Visit note: builder of automatic assembly machines

They need air cylinders with a brake, to stop loads partway along the stroke and to keep them from dropping when air or current fails. They buy in sets of three, 1000 sets a year. Mid-priced.

**The set:** bore 40, stroke 300 mm; bore 32, stroke 300 mm; bore 32, stroke 150 mm.

- Speed up to 500 mm/s, with end-of-stroke stops carrying 5.1 kg (bore 40) or 3.4 kg (bore 32).
- The brake holds 1005 N or 643 N, both ways, anywhere in the stroke, without air or current. It lets go from 0.3 MPa. A fitter can free it with ordinary hand tools.
- Mid-stroke stops repeat within 1 mm at 300 mm/s.
- Air is usually 0.5 MPa, at most 1.0; proof pressure 1.6 MPa. R1/8 fittings, all reached from above.
- Surroundings: -10 to 60 °C.
- Rod threads M12x1.5 (bore 40) and M10x1.25. Front and rear ends carry M26x1.5 male threads for brackets they stock.
- The bore 40 swings at its rear between cheeks 54 mm apart, bored 10 H7. The long bore 32 bolts by its front to four M6 holes at 64 x 28 mm, round a 45 mm opening. The short one clamps in a 26.5 mm hole in 4 mm plate, and tells a 24 V controller input (5 to 50 mA) when it reaches either end.
- Retracted length at most 570 mm for the long ones, 390 mm for the short one. Cross-section without brackets and fittings: 60 wide x 80 high (bore 40), 50 x 65 (bore 32).
- The set weighs at most 5 kg.

Their machine guides the load, keeps the rod from turning and supplies the valves.

We have the usual machine shop with turning, milling, grinding, sheet-metal work and presses. Outside firms do castings, extrusions, mouldings, heat treatment and plating, and catalogue parts are easy to get.

**Design reasoning**

## What the brake and the air ask for

Paired figures are bore 32 / bore 40. At 0.5 MPa the pistons push 402 / 628 N (area x pressure), and at 1.0 MPa twice that. The required holding force equals the thrust at 0.8 MPa. At proof pressure the larger end cover is pushed off with 1257 mm² x 1.6 = 2011 N. At full speed the payloads carry 0.42 / 0.64 J into the end stops.

## Gripping a smooth rod without a huge spring

The brake must hold when vented, so a spring sets it and air frees it. Spring-loaded jaws are the obvious choice. With friction of 0.1 on greased steel, 1005 N needs about 5000 N on each of two opposed jaws. A ring piston that fits the block gives 401 N at 0.3 MPa, so it would need more than 12:1 leverage. Trapping air in the cylinder also fails, because air is springy and leaks.

I use tilting plates. A plate surrounds the rod and rests on a fulcrum to one side. The load drags the plate round and tightens its grip, so the spring only has to start it. One plate holds one way, so there are two, tilted in opposite senses by a spring between them.

The brake goes in front, on the working rod. Behind the cylinder it would need a second rod end, which sticks out by another 300 mm when retracted and breaks the 570 mm limit.

## Proportions that lock

A plate locks when friction exceeds its bearing length divided by twice the fulcrum arm. The front plates have lands of 3.8 / 5 mm and arms of 27.5 / 36.5 mm, which gives 0.07. The rear ones have 2.8 / 3.7 mm and 19 / 25.5 mm, also about 0.07. A full 7.5 mm bearing length in the small front plate would need 0.14, too much for greased steel. Each bore therefore opens in 30 degree cones on both sides of a short land.

The lands are also ground at the locking angle, 4 degrees in front and 3 at the rear, so that crescents bear on the rod instead of points. This grinding lengthens the bearing a little and raises the friction needed to about 0.08 at worst. Square to the rod, the bores clear it by 0.06 mm on the diameter. The plates are 42CrMo4, laser-cut, milled, hardened and ground. The C45 rod is induction hardened under its chrome. I estimate contact pressures of 700 MPa in front and 1100 MPa at the rear, still to be tested.

## Letting go at 0.3 MPa

A ring piston round the rod has 817 / 1336 mm² and gives 245 / 401 N at 0.3 MPa. Its boss pushes the front plate square, and that plate levers the rear one square by a toe above its pin. At the rod's axis the small front plate moves 27.5 x tan 4° = 1.9 mm, and the large one 2.6 mm; the piston travels 2.5 / 3.2 mm. The springs take an estimated 150 / 206 N, which leaves 95 / 195 N for seal friction.

The piston stops on the rear body 0.2 mm short of squaring the front plate, so air never clamps the plates together. For release by hand, the dust cover comes off and a screwdriver goes into a groove ahead of the front plate.

## A block split at the plates

Opening the block at the plates lets the release chamber and the pin beds be machined and filled from the seam. Two 6061 bodies meet at a seam, located by two dowels and held by four M4 / M5 screws. The front pins pull at the top of the seam. On bore 40, levering about the lower edge, each upper screw takes at most 1005 x 66 / 53.5 / 2 = 620 N at the rated load.

Both bodies are sawn from one extruded section per bore and then machined. Die casting would need four tools, and the air chamber and pin beds would still be machined. The pins are hardened 4 mm dowels glued into half-round beds. The beds lie within 0.02 mm of their depth from the seam, because the locked toe has only about 0.15 / 0.2 mm of gap.

## Rod guidance

The locked front plate puts a couple on the rod. On bore 40 it is 1005 N x 36.5 mm. Acetal bushes in the nose and the rod cover, 76 mm apart, take 483 N each, or 3.4 MPa over 14 x 10 mm. The rod's bending stress at the plate is about 483 N x 40 mm / 266 mm³ = 73 MPa.

With the bore 40 fully out, its rear pivot and rod tip are 801 mm apart. Treated as bare 13.94 mm rod throughout, it buckles at about 6000 N, against 1257 N of thrust.

## A thin tube, closed for good

Tie rods would make the cylinder repairable, but four M5 rods add about 0.18 kg to the large unit and must be cut for every stroke. I roll the ends of a 0.85 / 0.8 mm stainless tube into grooves in turned aluminium covers. Hoop stress at proof pressure is 1.6 x 40 / 1.6 = 40 MPa. The covers are pressed in 0.05 mm tight with a bead of sealant. Stainless 304 also lets a magnet be sensed through the wall.

The piston is two turned halves clamped on the rod, carrying a seal, a magnet and a slit acetal wear ring. Moulded TPU cushions stand 1 mm proud of each cover. At 500 mm/s the large piston draws air through an 8.6 mm port at about 11 m/s. Fittings and valves are narrower, so 500 mm/s has to be tested with the buyer's. I use parallel Rp1/8 threads, which accept R1/8 fittings.

## Joining brake to cylinder, and cylinder to machine

A laser-cut steel flange sits on the rod cover's thread under a round nut. Four screws from behind pull the brake onto it, and a 23 mm pilot centres the two.

The front flange is 4 mm S355, clamped between the nose's collar and a nut. At 1.0 MPa it bends to 402 N x 16 mm / 117 mm³ = 55 MPa beside the collar, and across its hole to at most 402 x 32 / 47 = 274 MPa, against a yield of 355. The rear trunnion has 9.95 mm pins, which see 628 N x 10 mm / 97 mm³ = 65 MPa even with the load at their tips.

## Bought parts and leads

Seals, magnets, screws, dowels, toothed washers and the hexagon nuts up to M12 are bought in; the M26 nuts are turned. Two reed switches are held on the short cylinder by rails and bands. Their two-core leads run loose to the rear, clear of the rod.

## Building it and opening it again

Piston and rod go into the tube, the covers are pressed in, and the tube's ends are rolled. The brake flange and its nut follow. The brake is stacked upright in its rear body: pin, rear plate, spring, front plate, return springs, then the complete front body. A 4 mm pin in the release groove holds it open while it slides onto the rod. The flange screws are tightened, the pin is drawn and the dust cover closes the top. Mountings and switches come last.

The brake comes off the same way for service. The cylinder cannot be opened, so a worn piston seal means a new cylinder.

## Check against the brief

- **Bores and strokes:** met; each stroke has 1 mm extra.
- **Holding 643 / 1005 N both ways:** to be tested. The geometry locks if the grease gives 0.1, so it must be a freewheel grease without MoS2, graphite, PTFE or EP additives. The machine's valves must vent the brake when current fails, and take off thrust above 0.8 MPa, which alone exceeds the rating.
- **Release from 0.3 MPa:** to be tested on an unloaded rod, where seal friction must stay under 95 / 195 N. Missed under the full rated load, which I estimate needs 0.5 to 0.7 MPa; the machine must balance the load first. Ring pistons strong enough at 0.3 MPa would be 52 / 66 mm across, and the width allowed is 50 / 60 mm. At the usual 0.5 MPa the cylinder can balance no more than 346 / 551 N of pull on its rod (rod-side area x pressure). So the buyer must be asked, before the design is released, whether his loads stay below that and his valves balance them every time; if not, the release drive must be designed anew.
- **Release by hand:** to be tested; about 100 N at the screwdriver's tip on an unloaded rod. The force under load must be worked out, and the load propped first, since it drops.
- **Stops within 1 mm at 300 mm/s:** to be tested; that allows 3.3 ms of scatter in venting.
- **500 mm/s with 3.4 / 5.1 kg:** speed and end stops to be tested; brake stops from full speed missed for now. Such a stop may load a plate to about twice its rating, and nothing limits that force. The plates, pins and rod skin are still sized for the rated load. Before the design is released, that peak, at a guess 1290 / 2010 N, must be measured in stops at 500 mm/s with payload and thrust on; these parts, the front flange, and the rolled joints that pass it to bore 40's trunnion, must then be sized for it and proved by repeating the stops.
- **Proof pressure 1.6 MPa:** tube wall between the covers met, 40 MPa against a yield of about 205; small release chamber's 1.5 mm wall met, 1.6 x 36 / 3 = 19 MPa against 240. Over the plugs the press fit adds up to about 0.05 / 32 x 193,000 = 300 MPa, past yield, so the grip left there must be worked out; the rolled joint is to be tested.
- **-10 to 60 °C:** the rod's bushes keep about 0.20 - 0.12 = 0.08 mm of clearance at 60 °C; seals and cushions are to be tested cold.
- **Threads, fittings and mountings:** met; trunnion 53 mm in 54, washer 41 mm in 45; all ports face up, but fittings must stay under about 15 mm across to clear the brake body. A 4 mm plate, washer and nut use 14.5 of the 15 mm ahead of the nose's collar.
- **End signals:** to be tested; the magnet stops under each of the two 24 V reed switches, whose bands let them be shifted to the switching point.
- **Length:** met; 511 and 498 of 570 mm for the long ones, 348 of 390 mm for the short one.
- **Cross-section:** met; 50 x 72.1 mm, and 41 x 58.1 mm over washer and cover screws, within 60 x 80 and 50 x 65.
- **Mass:** met by estimate, 4.46 of 5 kg.
- **Mid price:** not costed; that must be done for 1000 sets a year before release. The ground plates and closely held pin beds are the likely expense. The small tube is 33.7 mm pipe. A 0.8 mm wall would leave only 0.05 mm a side to grind, and nothing except the switches and their bands sits on its outside, so that stays as bought and the wall is 0.85 mm; its bore is held to size for the covers' press fit and the piston seal.

The model has neither a new release drive nor plates, pins, rod skin, front flange and rolled joints sized for the measured peak.

design.py (build123d, millimetres) builds the pieces and their assembly, and ends with product, the parts list, where each made piece names the folder of its shop programs. Its other words: bodies: what moves as one, the first standing still; joins: how the copies of a body hold; joints: a tree, each at 0 in the pose drawn; stops: copies that meet at the end of a range; followers: pushed along until they touch; springs: their two ends; cables: drawn only; order: each copy with the way it comes from, and how far; show: about six seconds of the product at work; stands: false if it is held, hung or bolted down; mounted: what a wall, door or bench holds; part_of: the larger machine; yearly: how many are made in a year; spec: the ratings, loads, sizes and flows of such a product; drives: what moves each axis; tools: tool points with their payload; tolerances: datums, sizes and fits that matter, by piece. Part 1 of 2:

FILE: design.py
"""Every cylinder has the rod's axis as its Z, pointing to the rear, and Y up. Stations are measured from the brake block's front face."""
from math import acos, atan2, cos, degrees, floor, pi, radians, sin, sqrt, tan
from types import SimpleNamespace

from build123d import *


# ---------------------------------------------------------------- sizes of both bores
EDGE = 0.3  # broken edge
LEAD = 0.5  # lead-in of seats and spigots
RUN_PLAY = 0.06  # off a shaft that slides in a bush
PILOT_PLAY = 0.04  # off a spigot that centres
BUSH_GRIP = 0.08  # interference of a pressed acetal bush
ROD_BUSH_OVER, RELEASE_BUSH_OVER = 0.14, 0.2  # their bores before pressing, which takes 0.09; 60 C takes 0.03 more
BARB, BARB_L, BARB_RAMP, UNDERCUT_W = 0.3, 1.8, 1.4, 2  # keeps a bush in its seat
UNDERCUT_PLAY = 0.1  # round a barb or rim
DRILL_POINT = 118
PITCH = {2.5: 0.45, 4: 0.7, 5: 0.8, 8: 1.25, 10: 1.5}  # ISO metric coarse
TAP_DRILL = {2.5: 2.05, 4: 3.3, 5: 4.2}
CLEARANCE = {2.5: 2.9, 4: 4.5, 5: 5.5}

MOUNT_D, MOUNT_PITCH, MOUNT_LEAD = 26, 1.5, 1  # M26x1.5 of nose, rod cover and rear boss
MOUNT_RUNOUT, MOUNT_RELIEF_D = 2.5, 23.8  # the covers' threads run out; the nose's ends in a relief
NOSE_L, COLLAR_D, COLLAR_L = 17, 32, 2
BOSS_L = 16
ROD_SHOULDER = 23  # ahead of the block when retracted
OVERTRAVEL = 1  # the middle of the stroke's tolerance, +2/0
TIP_CHAMFER = 0.9  # of the rod's threads, which run up to their shoulders
SEAL_RAMP = (0.8, 1.5)  # leads a shaft or bore onto its seal: off the diameter, and long
STEP_L, BLOCK_CHAMFER, FOOT_CHAMFER, HEAD_SUNK = 16, 2, 0.5, 0.4
PORT_D, PORT_PITCH = 9.728, 0.907
PORT_DRILL, PORT_MOUTH = 8.6, 10.4  # the minor diameter is 8.566 +-0.071
PORT_THREAD_L, PORT_L = 9.7, 11.2  # of the blind brake port: 7.4 of full thread and the tap's lead, and the hole under it
PORT_BREAKOUT = 3.5  # the covers' ports are tapped through

SEAL_LAND, SEAL_SECTION, SEAL_W, SEAL_GROOVE_W = 1.5, 3, 3.2, 3.6  # lip seals on the rod
SEAL_MOUTH, SEAL_LIP = 3, 1  # their grooves are half open: a low lip, over which they are pushed heel first
STEM_SEAL_SECTION, STEM_SEAL_W, GLAND_W = 2, 2.4, 3  # lip seal on the release piston's stem
CUP_SECTION, CUP_W, CUP_GROOVE_W = 4, 3.25, 3.5  # lip seal in its rim
ROD_GAP, WALL_GAP = 0.5, 2  # round the rod beside a seal, and in the rear body's wall, on the diameter
BUSH_WALL, BUSH_L = 2, 10  # the rod's bushes, in the nose and in the rod cover
RELEASE_BUSH_WALL, RELEASE_BUSH_L = 3, 8
STEM_TIP, STEM_LAND, STEM_LAND_W = 0.5, 0.5, 1.5  # release piston
STEM_PLAY, RELEASE_PLAY = 0.1, 0.15  # of its stem and rim, before anodising
PUSHER_WALL, SHORT_OF_SQUARE = 3, 0.2  # its boss, and how far short of square that leaves the front plate, so that air never clamps the plates
PASSAGE_D, PASSAGE_RISE = 2.5, 1  # from the floor of the brake port to the chamber

FRONT_TILT, REAR_TILT = 4, 3  # locking angles of the brake plates; each has room for 1.3 more
POCKET_PLAY, POCKET_R, LEAN_TOP = 0.6, 3.5, 10
PLATE_GAP, FOOT_GAP, FOOT_CORNER = 1, 0.5, 3  # above and below the plates
RELIEF_R = 4  # run-out of the front plate's set-back foot, where its ring is stressed most
BORE_CONE = 30  # leads the rod into a plate, and backs the edges of its land
PIN_D, PIN_L, LONG_PIN_L, PIN_CHAMFER = 4, 8, 16, 0.4  # ISO 8734 hardened pins: fulcrums and dowels
PIN_PLAY = 0.1  # at a fulcrum pin's ends
BED_PLAY, BED_BAND = 0.05, 0.02  # its bed is so much wider, for anodising and glue, and lies within that of its depth from the seam
DOWEL_PRESS, DOWEL_SLIP, DOWEL_DRILL, DOWEL_ROOM = 3.98, 4.03, 3.8, 0.6  # reamed holes of rear and front body
VENT_W, VENT_DEPTH = 3, 0.8  # breather under the dust cover
SPRING_PLAY, SEAT_R, RETURN_PLAY = 1, 0.5, 0.5

LID_T, LID_R, LID_SCREW, LID_SCREW_L, LID_INSET = 1, 1, 2.5, 5, 3
FIXING_NUT_D, FIXING_NUT_H = 33, 7
FIXING_SLOT_W, FIXING_SLOT_DEPTH, NUT_ROOM_D = 5, 2, 34
PILOT_D, PILOT_L = 23, 2.5  # tip of the rod cover
MOUNT_HOLE = 26.3

PLUG_L, CRIMP_W, CRIMP_DEPTH, CRIMP_RAMP = 8.5, 3, 0.9, 1.1  # the covers' ends inside the tube
PLUG_GRIP = 0.05  # pressed into the tube, a plug bears on it all round with 6 to 13 MPa, and with more than the proof pressure at its loosest
SEALANT_AT, SEALANT_W, SEALANT_DEPTH = 5, 1.1, 0.3  # carries a bead of sealant into that fit
COVER_CHAMFER, COVER_FLAT = 1, 1
AIR_GAP, COVER_WALL = 5, 2  # the air room round the rod, on the diameter, and its end short of the cover's face
CUSHION_T, CUSHION_PROUD, CUSHION_PLAY = 3.5, 1, 0.2
CUSHION_RIM, CUSHION_RIM_T, RIM_GROOVE_W = 0.6, 0.9, 1.1  # snaps into the cover
CUSHION_LEAD = (1.6, 1)  # of its seat's mouth: on the diameter, and long
CUSHION_NOTCH_W, CUSHION_NOTCH_DEPTH = 2, 0.6  # let air onto the whole piston
PISTON_PLAY, MAGNET_W, MAGNET_WALL, MAGNET_PLAY = 0.4, 4, 5, 0.2
PISTON_SEAL_DEPTH, PISTON_SEAL_H, PISTON_SEAL_W, PISTON_GROOVE_W = 3.5, 4.1, 2.4, 3
WEAR_T, WEAR_W, WEAR_GROOVE_W, WEAR_SLIT = 1.5, 3.8, 4, 2
ROD_SOCKET, HUB_PILOT, STUD_PLAY = 4, 1.5, 0.5  # the rod centres the front half, and that the rear half
STUD_PAST = 2.5  # of the rod beyond the piston nut

MOUNT_NUT_AF, MOUNT_NUT_H = 35, 9
LOCK_WASHER_D, LOCK_WASHER_BORE, LOCK_WASHER_T, LOCK_WASHER_TEETH = 41, 26.5, 1.5, 14
FLANGE_W, FLANGE_H, FLANGE_T, FLANGE_R = 80, 44, 4, 2
FLANGE_HOLE, FLANGE_PITCH = 7, (64, 28)
TRUNNION_W, TRUNNION_H, TRUNNION_T = 53, 44, 11
TRUNNION_TOP, TRUNNION_SIDE, TRUNNION_R = 28, 16, 8
TRUNNION_PIN, TRUNNION_SPAN = 10 - 0.05, 73  # 10 e9 over the zinc, for a bracket bored 10 H7 to H9
TRUNNION_WEB = 5  # under its sunk nut

SWITCH_L, SWITCH_W, SWITCH_H, SWITCH_LEAN = 30.5, 8, 6.5, 20
SWITCH_FRONT, SWITCH_REAR = 9.5, 8.5  # from the covers
LEAD_D, GROMMET_D, GROMMET_L = 2.8, 4.4, 3
RAIL_T, RAIL_L, RAIL_H, RAIL_R = 0.5, 20, 5.5, 0.5
BAND_T, BAND_W, BAND_SLIT = 0.4, 8, 1.4
EAR_R, EAR_H, EAR_HOLE = 0.5, 7.4, 4.2

BORE32 = SimpleNamespace(
    bore=32, rod=12, thread=10, pitch=1.25, rod_end=23, flats=10, flats_l=5, nut_af=17, nut_h=6,
    width=39, height=55, axis=24.5, brake_l=67, seam=29, flange_t=5, lid_pitch=28, step_r=1, port_at=8,
    screw=4, screw_pitch=(30, 40), counterbore=7.4, body_screw_l=30, flange_screw_l=12,
    cylinder_l=69, cover_d=36, cover_l=16, tube_wall=0.85,  # 33.7 mm pipe, left as bought outside
    release_d=36, floor=15, travel=2.5, dowels=((15, 26), (-8, -20.5)),
    plate_w=20, foot=11, toe=22.5, relief=1, lean_room=1.3,
    front=SimpleNamespace(t=7.5, land=3.8, fulcrum=27.5), rear=SimpleNamespace(t=5.5, land=2.8, fulcrum=19),
    brake_spring=SimpleNamespace(d=8, wire=1.2, coils=4.5, free=14.5), spring_y=13.5, seat_floor=1.5,
    return_spring=SimpleNamespace(d=6, wire=1, coils=15, free=28.5), return_x=14.5, return_depth=20,
    stud=8, stud_nut=(13, 6.8), spacer=(8.4, 16, 1.6), recess=18, cushion_d=26,
    holding=643, push=402, cushion_joules=0.424,
)
BORE40 = SimpleNamespace(
    bore=40, rod=14, thread=12, pitch=1.5, rod_end=25, flats=12, flats_l=6, nut_af=19, nut_h=7,
    width=50, height=69, axis=29.5, brake_l=74, seam=31, flange_t=6, lid_pitch=39, step_r=4, port_at=7,
    screw=5, screw_pitch=(39, 48), counterbore=9, body_screw_l=35, flange_screw_l=16,
    cylinder_l=73, cover_d=45, cover_l=17, tube_wall=0.8,
    release_d=45, floor=16, travel=3.2, dowels=((19.5, 33), (-10, -25.5)),
    plate_w=26, foot=13.5, toe=30, relief=1.2, lean_room=2.2,
    front=SimpleNamespace(t=9.5, land=5, fulcrum=36.5), rear=SimpleNamespace(t=7.5, land=3.7, fulcrum=25.5),
    brake_spring=SimpleNamespace(d=10, wire=1.4, coils=5, free=19), spring_y=17, seat_floor=2,
    return_spring=SimpleNamespace(d=7.5, wire=1.2, coils=16, free=38), return_x=18.2, return_depth=25,
    stud=10, stud_nut=(16, 8.4), spacer=(0, 0, 0), recess=22, cushion_d=32,
    holding=1005, push=628, cushion_joules=0.639,
)

# Sizes that follow from those above.
for s in (BORE32, BORE40):
    s.top = s.height - s.axis  # of the bodies, above the rod's axis
    s.rod_d = s.rod - RUN_PLAY
    s.flange_at = s.brake_l - s.flange_t
    s.rear_l = s.flange_at - s.seam
    s.corners = [(i * s.screw_pitch[0] / 2, j * s.screw_pitch[1] / 2) for i, j in ((1, 1), (-1, 1), (-1, -1), (1, -1))]
    s.head_depth = s.screw + HEAD_SUNK
    s.body_tap = s.head_depth + s.body_screw_l - s.seam + 2 * PITCH[s.screw]
    s.flange_tap = s.flange_screw_l - s.flange_t + 2 * PITCH[s.screw]
    s.lid_l, s.lid_w = s.flange_at - STEP_L, s.width - 2 * BLOCK_CHAMFER
    s.lid_screws = [(i * s.lid_pitch / 2, z) for z in (STEP_L + LID_INSET, s.flange_at - LID_INSET) for i in (1, -1)]
    s.bush_d = s.rod + 2 * BUSH_WALL  # also the bore of the release bush
    s.stem_d = s.bush_d - STEM_PLAY
    s.release_bush_d = s.bush_d + 2 * RELEASE_BUSH_WALL
    s.bush_at = s.floor - RELEASE_BUSH_L
    s.gland_at = s.bush_at - GLAND_W
    s.passage_y = s.axis - PORT_L + PASSAGE_RISE
    s.rim_at = s.floor + STEM_LAND
    s.rim_groove_at = s.rim_at + SEAL_LAND
    s.rim_end = s.seam - s.travel  # of the release piston at home; released, it lies on the rear body
    s.push_face = s.rim_end + PIN_D / 2 - SHORT_OF_SQUARE
    s.pocket_w, s.pocket_foot = s.plate_w + POCKET_PLAY, -s.foot - FOOT_GAP
    s.ledge = s.front.t + s.rear.t + PIN_D  # carries the rear fulcrum pin, behind the seam
    s.front_pin_x = s.plate_w / 2 + PIN_PLAY - PIN_L / 2
    s.front_bed, s.rear_bed = (s.front.fulcrum, s.seam + BED_PLAY / 2), (s.rear.fulcrum, s.ledge - BED_PLAY / 2)  # their axes; the pins lie on their floors
    s.relief_y = RELIEF_R - sqrt(s.relief * (2 * RELIEF_R - s.relief))  # of the cutter's flank, whose corner leaves the face level with the rod's axis
    s.front.tilt, s.front.top, s.front.pin_at, s.front.inward = FRONT_TILT, s.top - PLATE_GAP, s.seam, 1
    s.rear.tilt, s.rear.top, s.rear.pin_at, s.rear.inward = REAR_TILT, s.toe + LEAD, s.seam + s.ledge, -1
    for p in (s.front, s.rear):
        slope, stretch = tan(radians(p.tilt)), 1 / cos(radians(p.tilt))
        p.square_at = p.pin_at + p.inward * (PIN_D + p.t) / 2
        p.locked_at = p.pin_at + p.inward * ((PIN_D + p.t) / 2 * stretch - p.fulcrum * slope)
        p.seat_at = p.locked_at + p.inward * ((s.spring_y + s.brake_spring.d / 2) * slope - (p.t / 2 - s.seat_floor) * stretch)
    s.brake_spring.fitted, s.return_spring.fitted = s.rear.seat_at - s.front.seat_at, s.return_depth + s.travel
    s.pilot_depth = BOSS_L - s.flange_t + LEAD
    s.nut_room_l = s.pilot_depth - PILOT_L
    s.tube_d = s.bore + 2 * s.tube_wall
    s.tube_at = s.brake_l + s.cover_l
    s.cover_flat = s.cover_d / 2 - COVER_FLAT
    s.rod_port_l = s.cover_flat - (s.rod + AIR_GAP) / 2 + PORT_BREAKOUT
    s.head_port_l = s.cover_flat - s.recess / 2 + PORT_BREAKOUT
    s.cover_bush_end = s.cover_l - COVER_WALL + BUSH_L  # in the rod cover, from the tube's end
    s.cover_seal_at = s.cover_bush_end + SEAL_LIP
    s.piston_l = s.cylinder_l - 2 * (s.cover_l + PLUG_L + CUSHION_PROUD) - OVERTRAVEL
    s.half_l = (s.piston_l - MAGNET_W) / 2
    s.piston_d, s.hub_d = s.bore - PISTON_PLAY, s.bore - 2 * MAGNET_WALL
    s.seal_root, s.wear_root = s.bore - 2 * PISTON_SEAL_DEPTH, s.bore - RUN_PLAY - 2 * WEAR_T
    s.stud_l = s.piston_l - ROD_SOCKET + s.spacer[2] + s.stud_nut[1] + STUD_PAST
LID_TAP = LID_SCREW_L - LID_T + 2 * PITCH[LID_SCREW]


def unit(tag, size, stroke, x, y, yaw, nut_at):
    """One cylinder: its size and stroke, where it lies, and how far its rod nut stands from the rod's tip."""
    u = SimpleNamespace(tag=tag, s=size, stroke=stroke, travel=stroke + OVERTRAVEL, nut_at=nut_at)
    u.place = Pos(x, y, size.axis) * Rot(0, 0, yaw) * Plane.YZ.location
    u.tube_l = size.cylinder_l + stroke - 2 * size.cover_l
    u.head_at = size.tube_at + u.tube_l
    u.piston_at = size.tube_at + PLUG_L + CUSHION_PROUD + u.travel
    u.tip, u.stud_at = -ROD_SHOULDER - size.rod_end, u.piston_at + ROD_SOCKET
    u.tail = u.stud_at + size.stud_l
    return u


A = unit("A", BORE40, 300, 0, 0, 0, 6)
B = unit("B", BORE32, 300, -32, -159, -1, 5)
C = unit("C", BORE32, 150, -6, -358, 14, 8)
UNITS = (A, B, C)
SWITCH_STATIONS = (C.s.tube_at + SWITCH_FRONT + SWITCH_L / 2, C.head_at - SWITCH_REAR - SWITCH_L / 2)


# ---------------------------------------------------------------- sketches and features that recur
def section(points):
    """Half of a round piece, from (diameter, z) corners, to be revolved about Z."""
    with BuildSketch(Plane.XZ, mode=Mode.PRIVATE) as half:
        with BuildLine():
            Polyline([(d / 2, z) for d, z in points], close=True)
        make_face()
    return half.sketch


def groove(outer, inner, z, width):
    return section([(outer, z), (inner, z), (inner, z + width), (outer, z + width)])


def undercut(seat, catch=BARB):
    """The diameter of the groove in a seat that takes a barb or rim."""
    return seat + 2 * (catch + UNDERCUT_PLAY)


def hole_of(wall, point=0):
    """A blind hole going down from z = 0, from the (diameter, z) corners of its wall."""
    with BuildPart(mode=Mode.PRIVATE) as hole:
        revolve(section([(0, 0), *wall, (0, wall[-1][1] - point)]), Axis.Z)
    return hole.part


def drill_point(drill):
    return drill / 2 / tan(radians(DRILL_POINT / 2))


def drill_depth(thread, tap_l):
    return tap_l + 2 * PITCH[thread]


def tapped(thread, tap_l):
    """A tapped blind hole with its drill point, going down from z = 0."""
    drill, depth = TAP_DRILL[thread], drill_depth(thread, tap_l)
    return hole_of([(thread, 0), (thread, -tap_l), (drill, -tap_l), (drill, -depth)], drill_point(drill))


def port(thread_l, *below):
    """A chamfered pipe thread, and the corners of the hole below it if it is blind."""
    return hole_of([(PORT_MOUTH, 0), (PORT_D, (PORT_D - PORT_MOUTH) / 2), (PORT_D, -thread_l), *below])


def dowel_hole(reamed, depth):
    return hole_of([(reamed + 2 * EDGE, 0), (reamed, -EDGE), (reamed, -depth), (DOWEL_DRILL, -depth), (DOWEL_DRILL, -depth - DOWEL_ROOM)], drill_point(DOWEL_DRILL))


def trough(length):
    """The half-round bed of a pin that lies along X, with round ends beyond that length."""
    with BuildPart(mode=Mode.PRIVATE) as bed:
        with BuildSketch():
            SlotCenterToCenter(length, PIN_D + BED_PLAY)
            split(bisect_by=Plane.XZ)
        revolve(axis=Axis.X)
    return bed.part


def on_top(x, y, z):
    """A place whose Z points up out of a top face."""
    return Pos(x, y, z) * Rot(-90, 0, 0)


def block_outline(s):
    """The extruded section of the brake block."""
    w, c = s.width / 2, BLOCK_CHAMFER
    side = [(w - FOOT_CHAMFER, -s.axis), (w, FOOT_CHAMFER - s.axis), (w, s.top - c), (w - c, s.top)]
    return side + [(-x, y) for x, y in reversed(side)]


def plate_room(s, top, z):
    """The room for the plates, from their feet up to that height, with round corners."""
    with BuildSketch(Plane.XY.offset(z), mode=Mode.PRIVATE) as room:
        with Locations((0, s.pocket_foot)):
            RectangleRounded(s.pocket_w, top - s.pocket_foot, POCKET_R, align=(Align.CENTER, Align.MIN))
    return room.sketch


# ---------------------------------------------------------------- brake
def nose_profile():
    return [(MOUNT_D - 2 * MOUNT_LEAD, -NOSE_L), (MOUNT_D, MOUNT_LEAD - NOSE_L), (MOUNT_D, -COLLAR_L), (COLLAR_D, -COLLAR_L), (COLLAR_D, 0)]


def nose_mouth(s):
    """The lip in front of the nose seal."""
    mouth = s.rod + SEAL_MOUTH
    return [(mouth + 2 * LEAD, -NOSE_L), (mouth, LEAD - NOSE_L), (mouth, SEAL_LAND + SEAL_GROOVE_W - NOSE_L)]


def chamber_profile(s):
    """From the seam inward: release chamber, seat of the release bush, stem gland, seat of the nose bush"""
    gland, seat, (more, ramp) = s.bush_d + 2 * STEM_SEAL_SECTION, s.bush_at, SEAL_RAMP
    return [(s.release_d + more, s.seam), (s.release_d, s.seam - ramp), (s.release_d, s.floor),
            (s.release_bush_d + 2 * LEAD, s.floor), (s.release_bush_d, s.floor - LEAD), (s.release_bush_d, seat), (gland, seat), (gland, s.gland_at),
            (s.bush_d + 2 * BARB, s.gland_at), (s.bush_d + 2 * BARB, 2 * LEAD), (s.bush_d, 0), (s.bush_d, -BUSH_L), (s.rod + ROD_GAP, -BUSH_L)]


def make_front_body(s):
    with BuildPart() as body:
        with BuildSketch():
            Polygon(*block_outline(s), align=None)
        extrude(amount=s.seam)
        with BuildSketch(Plane.YZ):  # the step that carries the brake port
            with Locations((s.axis, STEP_L)):
                RectangleRounded(s.top, 2 * STEP_L, s.step_r, align=(Align.MIN, Align.MAX))
        extrude(amount=s.width, both=True, mode=Mode.SUBTRACT)
        revolve(section([(0, -NOSE_L), *nose_profile(), (0, 0)]), Axis.Z)
        revolve(groove(MOUNT_D + 1, MOUNT_RELIEF_D, -COLLAR_L - MOUNT_RUNOUT, MOUNT_RUNOUT), Axis.Z, mode=Mode.SUBTRACT)
        mouth = nose_mouth(s)
        revolve(section([(0, s.seam), *chamber_profile(s), (s.rod + ROD_GAP, mouth[-1][1]), *mouth[::-1], (0, -NOSE_L)]), Axis.Z, mode=Mode.SUBTRACT)
        revolve(groove(s.rod + 2 * SEAL_SECTION, s.rod, SEAL_LAND - NOSE_L, SEAL_GROOVE_W), Axis.Z, mode=Mode.SUBTRACT)
        for seat, z in ((s.bush_d, -BUSH_L), (s.release_bush_d, s.bush_at)):
            revolve(groove(undercut(seat), s.rod, z, UNDERCUT_W), Axis.Z, mode=Mode.SUBTRACT)
        with Locations((0, *s.front_bed)):  # bed of the two front fulcrum pins
            add(trough(s.plate_w + 2 * PIN_PLAY), mode=Mode.SUBTRACT)
        with Locations(on_top(0, s.top, s.seam)):  # release groove between them, for a screwdriver or a 4 mm pin
            Hole(PIN_D / 2, s.top)
        with Locations(*[(x, y, s.seam) for x, y in s.dowels]):
            add(dowel_hole(DOWEL_SLIP, PIN_L / 2 + LEAD), mode=Mode.SUBTRACT)
        with Locations(*[Pos(x, y, 0) * Rot(180, 0, 0) for x, y in s.corners]):
            CounterBoreHole(CLEARANCE[s.screw] / 2, s.counterbore / 2, s.head_depth, s.seam)
        with Locations(on_top(0, s.axis, s.port_at)):
            add(port(PORT_THREAD_L, (PORT_DRILL, -PORT_THREAD_L), (PORT_DRILL, -PORT_L)), mode=Mode.SUBTRACT)
        with Locations((0, s.passage_y, s.floor)):
            Cylinder(PASSAGE_D / 2, s.floor - s.port_at, align=(Align.CENTER, Align.CENTER, Align.MAX), mode=Mode.SUBTRACT)
        with Locations(*[on_top(x, s.top, z) for x, z in s.lid_screws[:2]]):
            add(tapped(LID_SCREW, LID_TAP), mode=Mode.SUBTRACT)
    return body.part


def make_rear_body(s):
    """It holds both plates; its seam face, on both sides of them and below, is the release piston's square stop."""
    with BuildPart() as body:
        with BuildSketch():
            Polygon(*block_outline(s), align=None)
        extrude(amount=s.rear_l)
        extrude(plate_room(s, s.top + 2 * POCKET_R, 0), s.ledge, mode=Mode.SUBTRACT)
        chamfer([e for e in body.edges().group_by(Axis.Z)[0] if abs(e.center().X) <= s.pocket_w / 2 + EDGE and e.center().Y > s.pocket_foot - EDGE], EDGE)
        extrude(plate_room(s, LEAN_TOP, s.ledge), s.lean_room, mode=Mode.SUBTRACT)  # the rear plate's foot leans into it
        with Locations((0, *s.rear_bed)):  # bed of the rear fulcrum pin
            add(trough(LONG_PIN_L + 2 * PIN_PLAY), mode=Mode.SUBTRACT)
        with Locations(*[Pos(x, 0, 0) * Rot(180, 0, 0) for x in (s.return_x, -s.return_x)]):
            Hole((s.return_spring.d + RETURN_PLAY) / 2, s.return_depth)
        with Locations(*[Pos(x, y, 0) * Rot(180, 0, 0) for x, y in s.dowels]):
            add(dowel_hole(DOWEL_PRESS, PIN_L / 2), mode=Mode.SUBTRACT)
        nut_floor, pilot_floor = s.rear_l - s.nut_room_l, s.rear_l - s.pilot_depth
        revolve(section([(0, s.rear_l), (NUT_ROOM_D, s.rear_l), (NUT_ROOM_D, nut_floor), (PILOT_D + 2 * EDGE, nut_floor), (PILOT_D, nut_floor - EDGE),
                         (PILOT_D, pilot_floor), (s.rod + WALL_GAP, pilot_floor), (s.rod + WALL_GAP, 0), (0, 0)]), Axis.Z, mode=Mode.SUBTRACT)
        with Locations(*[Pos(x, y, 0) * Rot(180, 0, 0) for x, y in s.corners]):
            add(tapped(s.screw, s.body_tap), mode=Mode.SUBTRACT)
        with Locations(*[(x, y, s.rear_l) for x, y in s.corners]):
            add(tapped(s.screw, s.flange_tap), mode=Mode.SUBTRACT)
        with Locations(*[on_top(x, s.top, z - s.seam) for x, z in s.lid_screws[2:]]):
            add(tapped(LID_SCREW, LID_TAP), mode=Mode.SUBTRACT)
        with Locations((0, s.top, s.ledge - VENT_W)):
            Box(s.width, VENT_DEPTH, VENT_W, align=(Align.MIN, Align.MAX, Align.CENTER), mode=Mode.SUBTRACT)
    return body.part


def release_piston_profile(s):
    """Stem, land, rim, and the boss that pushes the front plate"""
    rim_d, land_d, boss_d, (less, ramp) = s.release_d - RELEASE_PLAY, s.release_bush_d + 2 * STEM_LAND_W, s.rod + 2 * (ROD_GAP + PUSHER_WALL), SEAL_RAMP
    return [(s.stem_d - less, STEM_TIP), (s.stem_d, STEM_TIP + ramp), (s.stem_d, s.floor), (land_d, s.floor), (land_d, s.rim_at),
            (rim_d - 2 * EDGE, s.rim_at), (rim_d, s.rim_at + EDGE), (rim_d, s.rim_end - EDGE), (rim_d - 2 * EDGE, s.rim_end),
            (boss_d, s.rim_end), (boss_d, s.push_face - EDGE), (boss_d - 2 * EDGE, s.push_face)]


def make_release_piston(s):
    with BuildPart() as piston:
        bore = s.rod + 2 * ROD_GAP
        revolve(section([(bore, STEM_TIP), *release_piston_profile(s), (bore, s.push_face)]), Axis.Z)
        revolve(groove(s.release_d, s.release_d - 2 * CUP_SECTION, s.rim_groove_at, CUP_GROOVE_W), Axis.Z, mode=Mode.SUBTRACT)
    return piston.part


def bush_profile(seat, length):
    """From the barbed end, which goes in first"""
    outer, barb = seat + BUSH_GRIP, seat + 2 * BARB
    return [(seat - EDGE, 0), (barb, BARB_RAMP), (barb, BARB_L), (outer, BARB_L), (outer, length - EDGE), (outer - 2 * EDGE, length)]


def make_bush(bore, seat, length):
    with BuildPart() as bush:
        revolve(section([(bore, EDGE), (bore + 2 * EDGE, 0), *bush_profile(seat, length), (bore + 2 * EDGE, length), (bore, length - EDGE)]), Axis.Z)
    return bush.part


def make_nose_bush(s):
    """Also the bush of the rod cover."""
    return make_bush(s.rod + ROD_BUSH_OVER, s.bush_d, BUSH_L)


def make_release_bush(s):
    return make_bush(s.bush_d + RELEASE_BUSH_OVER, s.release_bush_d, RELEASE_BUSH_L)


def plate_outline(s, p):
    w = s.plate_w / 2
    side = [(w - FOOT_CORNER, -s.foot), (w, FOOT_CORNER - s.foot), (w, p.top)]
    return side + [(-x, y) for x, y in reversed(side)]


# Holding: each plate's land is short against its fulcrum's arm. It locks itself from a friction of 0.05, and from 0.08 even if a worn
# or thin rod bears on the land's very edges. The brake and the rod take a freewheel grease without MoS2, graphite, PTFE or EP
# additives, which gives 0.1 or more. At the rated force, which is static, the crescents press on the rod's hardened skin with
# 700 MPa in front and 1100 at the rear. For a stop in mid-stroke the machine's pressure-centre valve takes the thrust off the rod.
# Releasing: the piston's boss swings the front plate square about its pins, and that levers the rear plate square by its toe; the rim
# then lies on the rear body. Of 245 N (bore 40: 401) at 0.3 MPa, the springs take 150 (206) and leave 95 (195) for the seals.
# A rod that still carries the whole rated load comes free at 0.5 to 0.7 MPa.
# Setting: the springs push the piston back with 102 N (144), or 0.11 MPa and more, as the plates bite, and then clear of them.
# By hand: 100 N from one screwdriver in the release groove squares both plates, which then lie together between their pins.
def make_brake_plate(s, p):
    """+Z faces the other plate. Square to the rod its bore runs free; tilted, two crescents of it bear on the rod"""
    with BuildPart() as plate:
        half, land = p.t / 2, p.land / 2
        mouth = s.rod + 2 * (half - land) * tan(radians(BORE_CONE))
        with BuildSketch():
            Polygon(*plate_outline(s, p), align=None)
        extrude(amount=half, both=True)
        with Locations((0, s.spring_y, half)):
            Hole((s.brake_spring.d + SPRING_PLAY) / 2, p.t - s.seat_floor)
        fillet(plate.edges(Select.LAST).filter_by(GeomType.CIRCLE).sort_by(Axis.Z)[0], SEAT_R)
        revolve(section([(0, -half), (mouth, -half), (s.rod, -land), (s.rod, land), (mouth, half), (0, half)]), Axis.Z, mode=Mode.SUBTRACT)
        Cylinder(s.rod_d / 2, 2 * p.t, rotation=(-p.tilt, 0, 0), mode=Mode.SUBTRACT)
    return plate.part


def make_front_plate(s):
    with BuildPart() as plate:
        add(make_brake_plate(s, s.front))
        with BuildSketch(Plane.YZ):  # below the rod the outer face is set back, so that the piston pushes on its own axis
            with Locations((s.relief_y, s.relief - s.front.t / 2)):
                RectangleRounded(2 * s.foot, 3 * RELIEF_R, RELIEF_R, align=(Align.MAX, Align.MAX))
        extrude(amount=s.plate_w, both=True, mode=Mode.SUBTRACT)
    return plate.part


def make_rear_plate(s):
    with BuildPart() as plate:
        add(make_brake_plate(s, s.rear))
        chamfer(plate.edges().group_by(Axis.Y)[-1].sort_by(Axis.Z)[-1], LEAD)  # the toe, on which the front plate bears
    return plate.part


def make_spring(coil):
    with BuildPart() as spring:
        revolve(groove(coil.d, coil.d - 2 * coil.wire, 0, coil.fitted), Axis.Z)
    return spring.part


def make_dust_cover(s):
    with BuildPart() as cover:
        with BuildSketch():
            RectangleRounded(s.lid_w, s.lid_l, LID_R)
            with GridLocations(s.lid_pitch, s.lid_l - 2 * LID_INSET, 2, 2):
                Circle(CLEARANCE[LID_SCREW] / 2, mode=Mode.SUBTRACT)
        extrude(amount=LID_T)
    return cover.part


def make_brake_flange(s):
    with BuildPart() as flange:
        with BuildSketch():
            Polygon(*block_outline(s), align=None)
            Circle(MOUNT_HOLE / 2, mode=Mode.SUBTRACT)
            with Locations(*s.corners):
                Circle(CLEARANCE[s.screw] / 2, mode=Mode.SUBTRACT)
        extrude(amount=s.flange_t)
    return flange.part


def make_fixing_nut():
    """A round nut with face slots for a peg socket"""
    with BuildPart() as nut:
        with BuildSketch():
            Circle(FIXING_NUT_D / 2)
        extrude(amount=FIXING_NUT_H)
        chamfer(nut.edges().filter_by(GeomType.CIRCLE), LEAD)
        Hole(MOUNT_D / 2)
        with BuildSketch(Plane.XY.offset(FIXING_NUT_H)):
            Rectangle(2 * FIXING_NUT_D, FIXING_SLOT_W)
        extrude(amount=-FIXING_SLOT_DEPTH, mode=Mode.SUBTRACT)
    return nut.part


# ---------------------------------------------------------------- cylinder
def cover_profile(s):
    """The plug and barrel of either cover, from the end inside the tube; the tube ends at z = 0."""
    plug = s.bore + PLUG_GRIP
    return [(plug - 2 * EDGE, -PLUG_L), (plug, LEAD - PLUG_L), (plug, 0), (s.cover_d - 2 * COVER_CHAMFER, 0), (s.cover_d, COVER_CHAMFER),
            (s.cover_d, s.cover_l - LEAD), (s.cover_d - 2 * LEAD, s.cover_l)]


def crimp(s):
    """The inside of the tube's rolled end, from that end; the cover's groove has the same floor and flank"""
    rolled = s.bore - 2 * CRIMP_DEPTH
    return [(rolled, 0), (rolled, CRIMP_W - CRIMP_RAMP), (s.bore, CRIMP_W)]


def cushion_seat(s):
    more, ramp = CUSHION_LEAD
    return [(s.cushion_d + more, -PLUG_L), (s.cushion_d, ramp - PLUG_L), (s.cushion_d, CUSHION_T - CUSHION_PROUD - PLUG_L)]


def rod_cover_nose(s):
    tip, pilot = s.cover_l + BOSS_L, PILOT_D - PILOT_PLAY
    return [(MOUNT_D, s.cover_l), (MOUNT_D, tip - PILOT_L - MOUNT_LEAD), (MOUNT_D - 2 * MOUNT_LEAD, tip - PILOT_L), (pilot, tip - PILOT_L), (pilot, tip - EDGE), (pilot - 2 * EDGE, tip)]


def rod_cover_bore(s):
    """Cushion seat, air room, seat of the bush, and the lip behind the rod seal"""
    seat, air, lip, air_end = cushion_seat(s), s.rod + AIR_GAP, s.rod + SEAL_MOUTH, s.cover_l - COVER_WALL
    return [*seat, (air + 2 * LEAD, seat[-1][1]), (air, seat[-1][1] + LEAD), (air, air_end), (s.bush_d, air_end + 2 * LEAD), (s.bush_d, s.cover_bush_end),
            (lip + EDGE, s.cover_bush_end), (lip, s.cover_bush_end + EDGE), (lip, s.cover_seal_at + SEAL_GROOVE_W),
            (s.rod + ROD_GAP, s.cover_seal_at + SEAL_GROOVE_W), (s.rod + ROD_GAP, s.cover_l + BOSS_L)]


def head_cover_boss(s):
    tip = s.cover_l + BOSS_L
    return [(MOUNT_D, s.cover_l), (MOUNT_D, tip - MOUNT_LEAD), (MOUNT_D - 2 * MOUNT_LEAD, tip)]


def head_cover_bore(s):
    seat = cushion_seat(s)
    return [*seat, (s.recess, seat[-1][1]), (s.recess, s.cover_l - COVER_WALL)]


def make_cover(s, end, bore, port_l):
    with BuildPart() as cover:
        revolve(section([(0, -PLUG_L), *cover_profile(s), *end, (0, end[-1][1])]), Axis.Z)
        revolve(section([(0, -PLUG_L), *bore, (0, bore[-1][1])]), Axis.Z, mode=Mode.SUBTRACT)
        revolve(section([(s.tube_d, 0), *[(d, -z) for d, z in crimp(s)], (s.tube_d, -CRIMP_W)]), Axis.Z, mode=Mode.SUBTRACT)
        revolve(groove(s.tube_d, s.bore - 2 * SEALANT_DEPTH, -SEALANT_AT, -SEALANT_W), Axis.Z, mode=Mode.SUBTRACT)
        revolve(groove(undercut(s.cushion_d, CUSHION_RIM), s.recess, cushion_seat(s)[-1][1], -RIM_GROOVE_W), Axis.Z, mode=Mode.SUBTRACT)
        with BuildSketch():  # spanner flats
            with GridLocations(1, 2 * (s.cover_flat + COVER_FLAT), 1, 2):
                Rectangle(s.cover_d, 2 * COVER_FLAT)
        extrude(amount=s.cover_l, mode=Mode.SUBTRACT)
        with Locations(on_top(0, s.cover_flat, s.cover_l / 2)):
            add(port(port_l), mode=Mode.SUBTRACT)
    return cover.part


def make_rod_cover(s):
    with BuildPart() as cover:
        add(make_cover(s, rod_cover_nose(s), rod_cover_bore(s), s.rod_port_l))
        revolve(groove(s.rod + 2 * SEAL_SECTION, s.rod, s.cover_seal_at, SEAL_GROOVE_W), Axis.Z, mode=Mode.SUBTRACT)
        revolve(groove(undercut(s.bush_d), s.rod, s.cover_bush_end, -UNDERCUT_W), Axis.Z, mode=Mode.SUBTRACT)
    return cover.part


def make_head_cover(s):
    return make_cover(s, head_cover_boss(s), head_cover_bore(s), s.head_port_l)


def make_tube(u):
    """Both ends are rolled down into the covers' grooves"""
    end = crimp(u.s)
    inside = end + [(d, u.tube_l - z) for d, z in reversed(end)]
    with BuildPart() as tube:
        revolve(section(inside + [(d + 2 * u.s.tube_wall, z) for d, z in reversed(inside)]), Axis.Z)
    return tube.part


def make_cushion(s):
    with BuildPart() as cushion:
        body, rim = s.cushion_d - CUSHION_PLAY, s.cushion_d + 2 * CUSHION_RIM
        revolve(section([(s.recess, 0), (rim, 0), (rim, CUSHION_RIM_T), (body, CUSHION_RIM_T), (body, CUSHION_T), (s.recess, CUSHION_T)]), Axis.Z)
        with BuildSketch(Plane.XY.offset(CUSHION_T)):
            Rectangle(2 * s.cushion_d, CUSHION_NOTCH_W, rotation=45)
            Rectangle(2 * s.cushion_d, CUSHION_NOTCH_W, rotation=-45)
        extrude(amount=-CUSHION_NOTCH_DEPTH, mode=Mode.SUBTRACT)
    return cushion.part


def rod_profile(u):
    """The hardened, ground and chromed length, between the two threads; its size is that over the chrome."""
    s, (less, ramp) = u.s, SEAL_RAMP
    return [(s.rod_d - less, -ROD_SHOULDER), (s.rod_d, ramp - ROD_SHOULDER), (s.rod_d, u.stud_at - EDGE), (s.rod_d - 2 * EDGE, u.stud_at)]


def make_rod(u):
    s = u.s
    with BuildPart() as rod:
        revolve(section([(0, u.tip), (s.thread - 2 * TIP_CHAMFER, u.tip), (s.thread, u.tip + TIP_CHAMFER), (s.thread, -ROD_SHOULDER), *rod_profile(u),
                         (s.stud, u.stud_at), (s.stud, u.tail - TIP_CHAMFER), (s.stud - 2 * TIP_CHAMFER, u.tail), (0, u.tail)]), Axis.Z)
        with BuildSketch(Plane.XY.offset(-ROD_SHOULDER)):  # spanner flats
            with GridLocations(1, s.flats + s.rod, 1, 2):
                Rectangle(s.rod, s.rod)
        extrude(amount=s.flats_l, mode=Mode.SUBTRACT)
    return rod.part


def piston_rim(s):
    """Of either half, from its outer face"""
    return [(s.piston_d - 2 * LEAD, 0), (s.piston_d, LEAD), (s.piston_d, s.half_l - EDGE), (s.piston_d - 2 * EDGE, s.half_l)]


def piston_hub(s):
    """Carries the magnet, and centres the rear half"""
    hub, end = s.hub_d - PILOT_PLAY, s.half_l + MAGNET_W + HUB_PILOT
    return [(hub, s.half_l), (hub, end - LEAD), (hub - 2 * LEAD, end)]


def socket(s, diameter, mouth, bottom):
    lead_in = mouth + (EDGE if bottom > mouth else -EDGE)
    return [(diameter + 2 * EDGE, mouth), (diameter, lead_in), (diameter, bottom), (s.stud + STUD_PLAY, bottom)]


def make_front_piston(s):
    with BuildPart() as half:
        revolve(section([*socket(s, s.rod, 0, ROD_SOCKET)[::-1], *piston_rim(s), *piston_hub(s), (s.stud + STUD_PLAY, piston_hub(s)[-1][1])]), Axis.Z)
        revolve(groove(s.bore, s.seal_root, (s.half_l - PISTON_GROOVE_W) / 2, PISTON_GROOVE_W), Axis.Z, mode=Mode.SUBTRACT)
    return half.part


def make_rear_piston(s):
    with BuildPart() as half:
        revolve(section([(s.stud + STUD_PLAY, 0), *piston_rim(s), *socket(s, s.hub_d, s.half_l, s.half_l - HUB_PILOT)]), Axis.Z)
        revolve(groove(s.bore, s.wear_root, (s.half_l - WEAR_GROOVE_W) / 2, WEAR_GROOVE_W), Axis.Z, mode=Mode.SUBTRACT)
    return half.part


def make_wear_ring(s):
    with BuildPart() as ring:
        with BuildSketch():
            Circle(s.wear_root / 2 + WEAR_T)
            Circle(s.wear_root / 2, mode=Mode.SUBTRACT)
            Rectangle(WEAR_SLIT, s.bore, align=(Align.CENTER, Align.MIN), mode=Mode.SUBTRACT)
        extrude(amount=WEAR_W)
    return ring.part


# ---------------------------------------------------------------- mountings
def nut_chamfer(across):
    """The 30 degree cone that takes the corners off a nut."""
    face, corner = across * 0.93, across * 1.2
    return (face, 0), (corner, (corner - face) / 2 * tan(radians(30)))


def make_hex_nut(thread, across, height):
    with BuildPart() as nut:
        with BuildSketch():
            RegularPolygon(across / 2, 6, major_radius=False)
        extrude(amount=height)
        (face, _), (corner, rise) = nut_chamfer(across)
        revolve(section([(thread, 0), (face, 0), (corner, rise), (corner, height - rise), (face, height), (thread, height)]), Axis.Z, mode=Mode.INTERSECT)
    return nut.part


def make_mounting_nut():
    return make_hex_nut(MOUNT_D, MOUNT_NUT_AF, MOUNT_NUT_H)


def make_front_flange():
    with BuildPart() as flange:
        with BuildSketch():
            RectangleRounded(FLANGE_W, FLANGE_H, FLANGE_R)
            Circle(MOUNT_HOLE / 2, mode=Mode.SUBTRACT)
            with GridLocations(*FLANGE_PITCH, 2, 2):
                Circle(FLANGE_HOLE / 2, mode=Mode.SUBTRACT)
        extrude(amount=FLANGE_T)
    return flange.part


def trunnion_outline():
    side = [(TRUNNION_TOP / 2, -TRUNNION_H / 2), (TRUNNION_W / 2, -TRUNNION_SIDE / 2), (TRUNNION_W / 2, TRUNNION_SIDE / 2), (TRUNNION_TOP / 2, TRUNNION_H / 2)]
    return side + [(-x, -y) for x, y in side]


def make_trunnion():
    with BuildPart() as trunnion:
        with BuildSketch() as outline:
            Polygon(*trunnion_outline(), align=None)
            fillet([v for v in outline.vertices() if abs(v.Y) > TRUNNION_SIDE], TRUNNION_R)
        extrude(amount=TRUNNION_T)
        with Locations((0, 0, TRUNNION_T / 2)):
            Cylinder(TRUNNION_PIN / 2, TRUNNION_SPAN, rotation=(0, 90, 0))
        ends = trunnion.faces().sort_by(Axis.X)
        chamfer(ends[0].edges() + ends[-1].edges(), LEAD)
        with Locations((0, 0, TRUNNION_T)):
            CounterBoreHole(MOUNT_HOLE / 2, NUT_ROOM_D / 2, TRUNNION_T - TRUNNION_WEB)
    return trunnion.part


# ---------------------------------------------------------------- switches
TUBE_R = C.s.tube_d / 2
RAIL_CORNER = Vector(SWITCH_W / 2 - RAIL_R, TUBE_R + SWITCH_H - RAIL_R)  # centre of the band's bend over the rail
BAND_R = RAIL_R + RAIL_T
BAND_ANGLE = degrees(atan2(RAIL_CORNER.X, RAIL_CORNER.Y) + acos((TUBE_R - BAND_R) / RAIL_CORNER.length))  # where it leaves the tube
BAND_RUN = sqrt(RAIL_CORNER.length ** 2 - (TUBE_R - BAND_R) ** 2)  # straight, from tube to rail
BAND_CLASP = Rot(0, 0, BAND_ANGLE) * Pos(BAND_RUN / 2, TUBE_R, 0)  # middle of the slit: X along the run, Y outward


def make_switch_band():
    with BuildPart() as band:
        with BuildSketch() as strip:
            with BuildLine():
                out, along = Vector(-sin(radians(BAND_ANGLE)), cos(radians(BAND_ANGLE))), Vector(cos(radians(BAND_ANGLE)), sin(radians(BAND_ANGLE)))
                middle, bend, ear = TUBE_R + BAND_T / 2, EAR_R + BAND_T / 2, (BAND_SLIT + BAND_T) / 2
                near = lambda run, lift=0: out * (middle + lift) + along * run
                far = lambda p: Vector(-p.X, p.Y)
                top = Vector(-RAIL_CORNER.X, RAIL_CORNER.Y + BAND_R + BAND_T / 2)
                low, high = BAND_RUN / 2 - ear, BAND_RUN / 2 + ear
                Line(near(low, EAR_H - BAND_T / 2), near(low, bend))
                TangentArc(near(low, bend), near(low - bend), tangent=-out)
                Line(near(low - bend), near(0))
                ThreePointArc(near(0), (0, -middle), far(near(0)))
                Line(far(near(0)), far(near(BAND_RUN)))
                TangentArc(far(near(BAND_RUN)), far(top), tangent=far(along))
                Line(far(top), top)
                TangentArc(top, near(BAND_RUN), tangent=(-1, 0))
                Line(near(BAND_RUN), near(high + bend))
                TangentArc(near(high + bend), near(high, bend), tangent=-along)
                Line(near(high, bend), near(high, EAR_H - BAND_T / 2))
            trace(line_width=BAND_T)
        extrude(amount=BAND_W / 2, both=True)
        with Locations(BAND_CLASP * Pos(0, EAR_HOLE, 0) * Rot(0, 90, 0)):
            Cylinder(CLEARANCE[LID_SCREW] / 2, 2 * BAND_SLIT, mode=Mode.SUBTRACT)
    return band.part


def make_switch_rail():
    with BuildPart() as rail:
        with BuildSketch() as channel:
            with Locations((0, RAIL_T)):
                Rectangle(SWITCH_W + 2 * RAIL_T, RAIL_H, align=(Align.CENTER, Align.MAX))
            Rectangle(SWITCH_W, RAIL_H, align=(Align.CENTER, Align.MAX), mode=Mode.SUBTRACT)
            fillet(channel.vertices().group_by(Axis.Y)[-2], RAIL_R)
            fillet(channel.vertices().group_by(Axis.Y)[-1], RAIL_R + RAIL_T)
        extrude(amount=RAIL_L / 2, both=True)
    return rail.part


def make_switch():
    """Reed switch; the rail lies in its waist, its underside is hollowed to the tube, and its lead leaves along +Z."""
    with BuildPart() as switch:
        waist = RAIL_L / 2 + 0.1
        for start, length, more in ((-waist, 2 * waist, 0), (waist, SWITCH_L / 2 - waist, RAIL_T), (-waist, waist - SWITCH_L / 2, RAIL_T)):
            with BuildSketch(Plane.XY.offset(start)):
                with Locations((0, TUBE_R + SWITCH_H + more)):
                    RectangleRounded(SWITCH_W + 2 * more, SWITCH_H + 3, RAIL_R + more, align=(Align.CENTER, Align.MAX))
                Circle(TUBE_R, mode=Mode.SUBTRACT)
            extrude(amount=length)
        with Locations((0, TUBE_R + SWITCH_H / 2, SWITCH_L / 2)):
            Cone(GROMMET_D / 2, GROMMET_D / 2 - EDGE, GROMMET_L, align=(Align.CENTER, Align.CENTER, Align.MIN))
    return switch.part


# ---------------------------------------------------------------- standard parts
def make_cap_screw(d, length):
    head, key = {4: (7, 3), 5: (8.5, 4)}[d]
    with BuildPart() as screw:
        revolve(section([(0, -length), (0.76 * d, -length), (d, 0.12 * d - length), (d, 0), (head, 0), (head, 0.9 * d), (head - 0.2 * d, d), (0, d)]), Axis.Z)
        with BuildSketch(Plane.XY.offset(d)):
            RegularPolygon(key / 2, 6, major_radius=False)
        extrude(amount=-0.55 * d, mode=Mode.SUBTRACT)
    return screw.part


def make_pan_screw():
    d, head, height = LID_SCREW, 5, 2.1
    with BuildPart() as screw:
        revolve(section([(0, -LID_SCREW_L), (0.76 * d, -LID_SCREW_L), (d, 0.12 * d - LID_SCREW_L), (d, 0), (head, 0), (head, height), (0, height)]), Axis.Z)
        fillet(screw.edges().sort_by(Axis.Z)[-1], height / 2)
        with BuildSketch(Plane.XY.offset(height)):
            Rectangle(2.7, 0.6)
            Rectangle(0.6, 2.7)
        extrude(amount=-1.2, mode=Mode.SUBTRACT)
    return screw.part


def make_pin(length):
    """Along Z, about its middle."""
    with BuildPart() as pin:
        Cylinder(PIN_D / 2, length)
        chamfer(pin.edges().filter_by(GeomType.CIRCLE), PIN_CHAMFER)
    return pin.part


def make_ring(bore, outer, thickness):
    with BuildPart() as ring:
        revolve(groove(outer, bore, 0, thickness), Axis.Z)
    return ring.part


def make_lock_washer():
    with BuildPart() as washer:
        with BuildSketch():
            Circle(LOCK_WASHER_D / 2)
            Circle(LOCK_WASHER_BORE / 2, mode=Mode.SUBTRACT)
            with PolarLocations(LOCK_WASHER_BORE / 2, LOCK_WASHER_TEETH):
                Rectangle(4, 2.5, mode=Mode.SUBTRACT)
        extrude(amount=LOCK_WASHER_T)
    return washer.part


def make_lip_seal(bore, height, width):
    """U-section, open toward +Z; its lips are drawn as moulded, a sixth wider than their groove"""
    flare, heel, edge, lip = height / 6, height / 10, height / 6, 0.6 * height
    inner, outer = bore - flare, bore + 2 * height + flare
    with BuildPart() as seal:
        revolve(section([(bore + heel, 0), (bore + 2 * height - heel, 0), (outer, width - edge), (outer - edge, width), (outer - lip - edge, width), (bore + height, width / 2),
                         (inner + lip + edge, width), (inner + edge, width), (inner, width - edge)]), Axis.Z)
    return seal.part

def make_piston_seal(s):
    with BuildPart() as seal:
        with BuildSketch(Plane.XZ):
            with Locations(((s.seal_root + PISTON_SEAL_H) / 2, 0)):
                SlotOverall(PISTON_SEAL_H, PISTON_SEAL_W)
        revolve(axis=Axis.Z)
    return seal.part


# ---------------------------------------------------------------- places
FACING_FRONT, ACROSS = Rot(0, 180, 0), Rot(0, 90, 0)


def at(u, z, x=0, y=0):
    return u.place * Pos(x, y, z)


def switch_at(z):
    return at(C, z) * Rot(0, 0, -SWITCH_LEAN)


def clasp_at(z, side):
    """On the outer face of one of a band's ears, Z outward."""
    return switch_at(z) * BAND_CLASP * Pos(side * (BAND_SLIT / 2 + BAND_T), EAR_HOLE, 0) * Rot(0, 90 * side, 0)


def stack(u):
    """Station of the face on which the lock washer lies."""
    return -COLLAR_L - (FLANGE_T if u is B else 0)


if __name__ == "__main__":
    def both(make):
        return {s.bore: make(s) for s in (BORE32, BORE40)}

    front_body, rear_body, release_piston = both(make_front_body), both(make_rear_body), both(make_release_piston)
    nose_bush, release_bush, front_plate, rear_plate = both(make_nose_bush), both(make_release_bush), both(make_front_plate), both(make_rear_plate)
    brake_spring, return_spring = both(lambda s: make_spring(s.brake_spring)), both(lambda s: make_spring(s.return_spring))
    short_pin, long_pin = make_pin(PIN_L), make_pin(LONG_PIN_L)
    dust_cover, brake_flange, rod_cover, head_cover = both(make_dust_cover), both(make_brake_flange), both(make_rod_cover), both(make_head_cover)
    cushion, front_piston, rear_piston, wear_ring = both(make_cushion), both(make_front_piston), both(make_rear_piston), both(make_wear_ring)
    lip_seal, piston_seal = both(lambda s: make_lip_seal(s.rod, SEAL_SECTION, SEAL_W)), both(make_piston_seal)
    stem_ring = both(lambda s: make_lip_seal(s.bush_d, STEM_SEAL_SECTION, STEM_SEAL_W))
    rim_ring = both(lambda s: make_lip_seal(s.release_d - 2 * CUP_SECTION, CUP_SECTION, CUP_W))
    magnet = both(lambda s: make_ring(s.hub_d + MAGNET_PLAY, s.bore - 1, MAGNET_W - MAGNET_PLAY))
    rod_nut, piston_nut = both(lambda s: make_hex_nut(s.thread, s.nut_af, s.nut_h)), both(lambda s: make_hex_nut(s.stud, *s.stud_nut))
    body_screw, flange_screw = both(lambda s: make_cap_screw(s.screw, s.body_screw_l)), both(lambda s: make_cap_screw(s.screw, s.flange_screw_l))
    fixing_nut, mounting_nut, lock_washer, pan_screw = make_fixing_nut(), make_mounting_nut(), make_lock_washer(), make_pan_screw()
    spacer, band_nut = make_ring(*BORE32.spacer), make_hex_nut(LID_SCREW, 5, 2)
    switch, switch_rail, switch_band = make_switch(), make_switch_rail(), make_switch_band()

    def each(units, piece, places):
        """A copy of the piece, in the unit's bore, at each of the unit's places."""
        return [place * piece[u.s.bore] for u in units for place in places(u, u.s)]

    front_body_at = lambda u, s: [at(u, 0)]
    rear_body_at = lambda u, s: [at(u, s.seam)]
    nose_bush_at = lambda u, s: [at(u, -BUSH_L)]
    release_bush_at = lambda u, s: [at(u, s.bush_at)]
    stem_ring_at = lambda u, s: [at(u, s.gland_at)]
    rim_ring_at = lambda u, s: [at(u, s.rim_groove_at + CUP_GROOVE_W) * FACING_FRONT]
    cover_bush_at = lambda u, s: [at(u, s.tube_at - s.cover_bush_end)]
    front_plate_at = lambda u, s: [at(u, s.front.locked_at) * Rot(FRONT_TILT, 0, 0)]
    rear_plate_at = lambda u, s: [at(u, s.rear.locked_at) * FACING_FRONT * Rot(REAR_TILT, 0, 0)]
    spring_at = lambda u, s: [at(u, s.front.seat_at, y=s.spring_y)]
    returns_at = lambda u, s: [at(u, s.rim_end, x) for x in (s.return_x, -s.return_x)]
    lid_at = lambda u, s: [u.place * on_top(0, s.top, STEP_L + s.lid_l / 2)]
    flange_at = lambda u, s: [at(u, s.flange_at)]
    body_screws_at = lambda u, s: [at(u, s.head_depth, x, y) * FACING_FRONT for x, y in s.corners]
    flange_screws_at = lambda u, s: [at(u, s.brake_l, x, y) for x, y in s.corners]
    rod_cover_at = lambda u, s: [at(u, s.tube_at) * FACING_FRONT]
    head_cover_at = lambda u, s: [at(u, u.head_at)]
    seals_at = lambda u, s: [at(u, SEAL_LAND + SEAL_GROOVE_W - NOSE_L) * FACING_FRONT, at(u, s.tube_at - s.cover_seal_at - SEAL_GROOVE_W)]
    cushions_at = lambda u, s: [at(u, u.piston_at - u.travel - CUSHION_T), at(u, u.piston_at + s.piston_l + CUSHION_T) * FACING_FRONT]
    front_piston_at = lambda u, s: [at(u, u.piston_at)]
    rear_piston_at = lambda u, s: [at(u, u.piston_at + s.piston_l) * FACING_FRONT]
    piston_seal_at = lambda u, s: [at(u, u.piston_at + s.half_l / 2)]
    magnet_at = lambda u, s: [at(u, u.piston_at + s.half_l)]
    wear_ring_at = lambda u, s: [at(u, u.piston_at + s.piston_l - (s.half_l + WEAR_W) / 2)]
    piston_nut_at = lambda u, s: [at(u, u.piston_at + s.piston_l + s.spacer[2])]
    rod_nut_at = lambda u, s: [at(u, u.tip + u.nut_at) * Rot(0, 0, 10)]

    assembly = Compound(children=[
        *each([A], front_body, front_body_at),  # Front body 40
        *each([B, C], front_body, front_body_at),  # Front body 32
        *each([A], rear_body, rear_body_at),  # Rear body 40
        *each([B, C], rear_body, rear_body_at),  # Rear body 32
        *each([A], nose_bush, nose_bush_at),  # Nose bush 40
        *each([B, C], nose_bush, nose_bush_at),  # Nose bush 32
        *each([A], nose_bush, cover_bush_at),  # Cover bush 40
        *each([B, C], nose_bush, cover_bush_at),  # Cover bush 32
        *each([A], release_bush, release_bush_at),  # Release bush 40
        *each([B, C], release_bush, release_bush_at),  # Release bush 32
        *each([A], release_piston, front_body_at),  # Release piston 40
        *each([B, C], release_piston, front_body_at),  # Release piston 32
        *each([A], stem_ring, stem_ring_at),  # Release stem seal 40
        *each([B, C], stem_ring, stem_ring_at),  # Release stem seal 32
        *each([A], rim_ring, rim_ring_at),  # Release piston seal 40
        *each([B, C], rim_ring, rim_ring_at),  # Release piston seal 32
        *each([A], front_plate, front_plate_at),  # Front brake plate 40
        *each([B, C], front_plate, front_plate_at),  # Front brake plate 32
        *each([A], rear_plate, rear_plate_at),  # Rear brake plate 40
        *each([B, C], rear_plate, rear_plate_at),  # Rear brake plate 32
        *[at(u, u.s.front.pin_at, i * u.s.front_pin_x, u.s.front.fulcrum) * ACROSS * short_pin for u in UNITS for i in (1, -1)],  # Front fulcrum pin
        *[at(u, u.s.rear.pin_at, 0, u.s.rear.fulcrum) * ACROSS * long_pin for u in UNITS],  # Rear fulcrum pin
        *[at(u, u.s.seam, x, y) * short_pin for u in UNITS for x, y in u.s.dowels],  # Dowel
        *each([A], return_spring, returns_at),  # Return spring 40
        *each([B, C], return_spring, returns_at),  # Return spring 32
        *each([A], brake_spring, spring_at),  # Brake spring 40
        *each([B, C], brake_spring, spring_at),  # Brake spring 32
        *each([A], dust_cover, lid_at),  # Dust cover 40
        *each([B], dust_cover, lid_at),  # Dust cover 32
        *each([C], dust_cover, lid_at),  # Bright dust cover 32
        *[u.place * on_top(x, u.s.top + LID_T, z) * pan_screw for u in UNITS for x, z in u.s.lid_screws],  # Cover screw
        *each([A], body_screw, body_screws_at),  # Body screw 40
        *each([B, C], body_screw, body_screws_at),  # Body screw 32
        *each([A], brake_flange, flange_at),  # Brake flange 40
        *each([B, C], brake_flange, flange_at),  # Brake flange 32
        *each([A], flange_screw, flange_screws_at),  # Flange screw 40
        *each([B, C], flange_screw, flange_screws_at),  # Flange screw 32
        *[at(u, u.s.flange_at) * FACING_FRONT * fixing_nut for u in UNITS],  # Fixing nut
        *each([A], rod_cover, rod_cover_at),  # Rod cover 40
        *each([B, C], rod_cover, rod_cover_at),  # Rod cover 32
        *each([A], head_cover, head_cover_at),  # Head cover 40
        *each([B, C], head_cover, head_cover_at),  # Head cover 32
        *each([A], lip_seal, seals_at),  # Rod seal 40
        *each([B, C], lip_seal, seals_at),  # Rod seal 32
        *each([A], cushion, cushions_at),  # Cushion 40
        *each([B, C], cushion, cushions_at),  # Cushion 32
        at(A, A.s.tube_at) * make_tube(A),  # Cylinder tube 40x300-1
        at(B, B.s.tube_at) * make_tube(B),  # Cylinder tube 32x300-1
        at(C, C.s.tube_at) * make_tube(C),  # Cylinder tube 32x150-1
        at(A, 0) * make_rod(A),  # Piston rod 40x300-1
        at(B, 0) * make_rod(B),  # Piston rod 32x300-1
        at(C, 0) * make_rod(C),  # Piston rod 32x150-1
        *each([A], front_piston, front_piston_at),  # Front piston 40
        *each([B, C], front_piston, front_piston_at),  # Front piston 32
        *each([A], rear_piston, rear_piston_at),  # Rear piston 40
        *each([B, C], rear_piston, rear_piston_at),  # Rear piston 32
        *each([A], piston_seal, piston_seal_at),  # Piston seal 40
        *each([B, C], piston_seal, piston_seal_at),  # Piston seal 32
        *each([A], magnet, magnet_at),  # Piston magnet 40
        *each([B, C], magnet, magnet_at),  # Piston magnet 32
        *each([A], wear_ring, wear_ring_at),  # Wear ring 40
        *each([B, C], wear_ring, wear_ring_at),  # Wear ring 32
        *[at(u, u.piston_at + u.s.piston_l) * spacer for u in (B, C)],  # Spacer
        *each([A], piston_nut, piston_nut_at),  # Piston nut with thread lock 40
        *each([B, C], piston_nut, piston_nut_at),  # Piston nut with thread lock 32
        *each([A], rod_nut, rod_nut_at),  # Rod nut 40
        *each([B, C], rod_nut, rod_nut_at),  # Rod nut 32
        at(A, A.head_at + A.s.cover_l) * make_trunnion(),  # Trunnion-1
        at(A, A.head_at + A.s.cover_l + TRUNNION_WEB) * fixing_nut,  # Fixing nut-4
        at(B, stack(B)) * make_front_flange(),  # Front flange-1
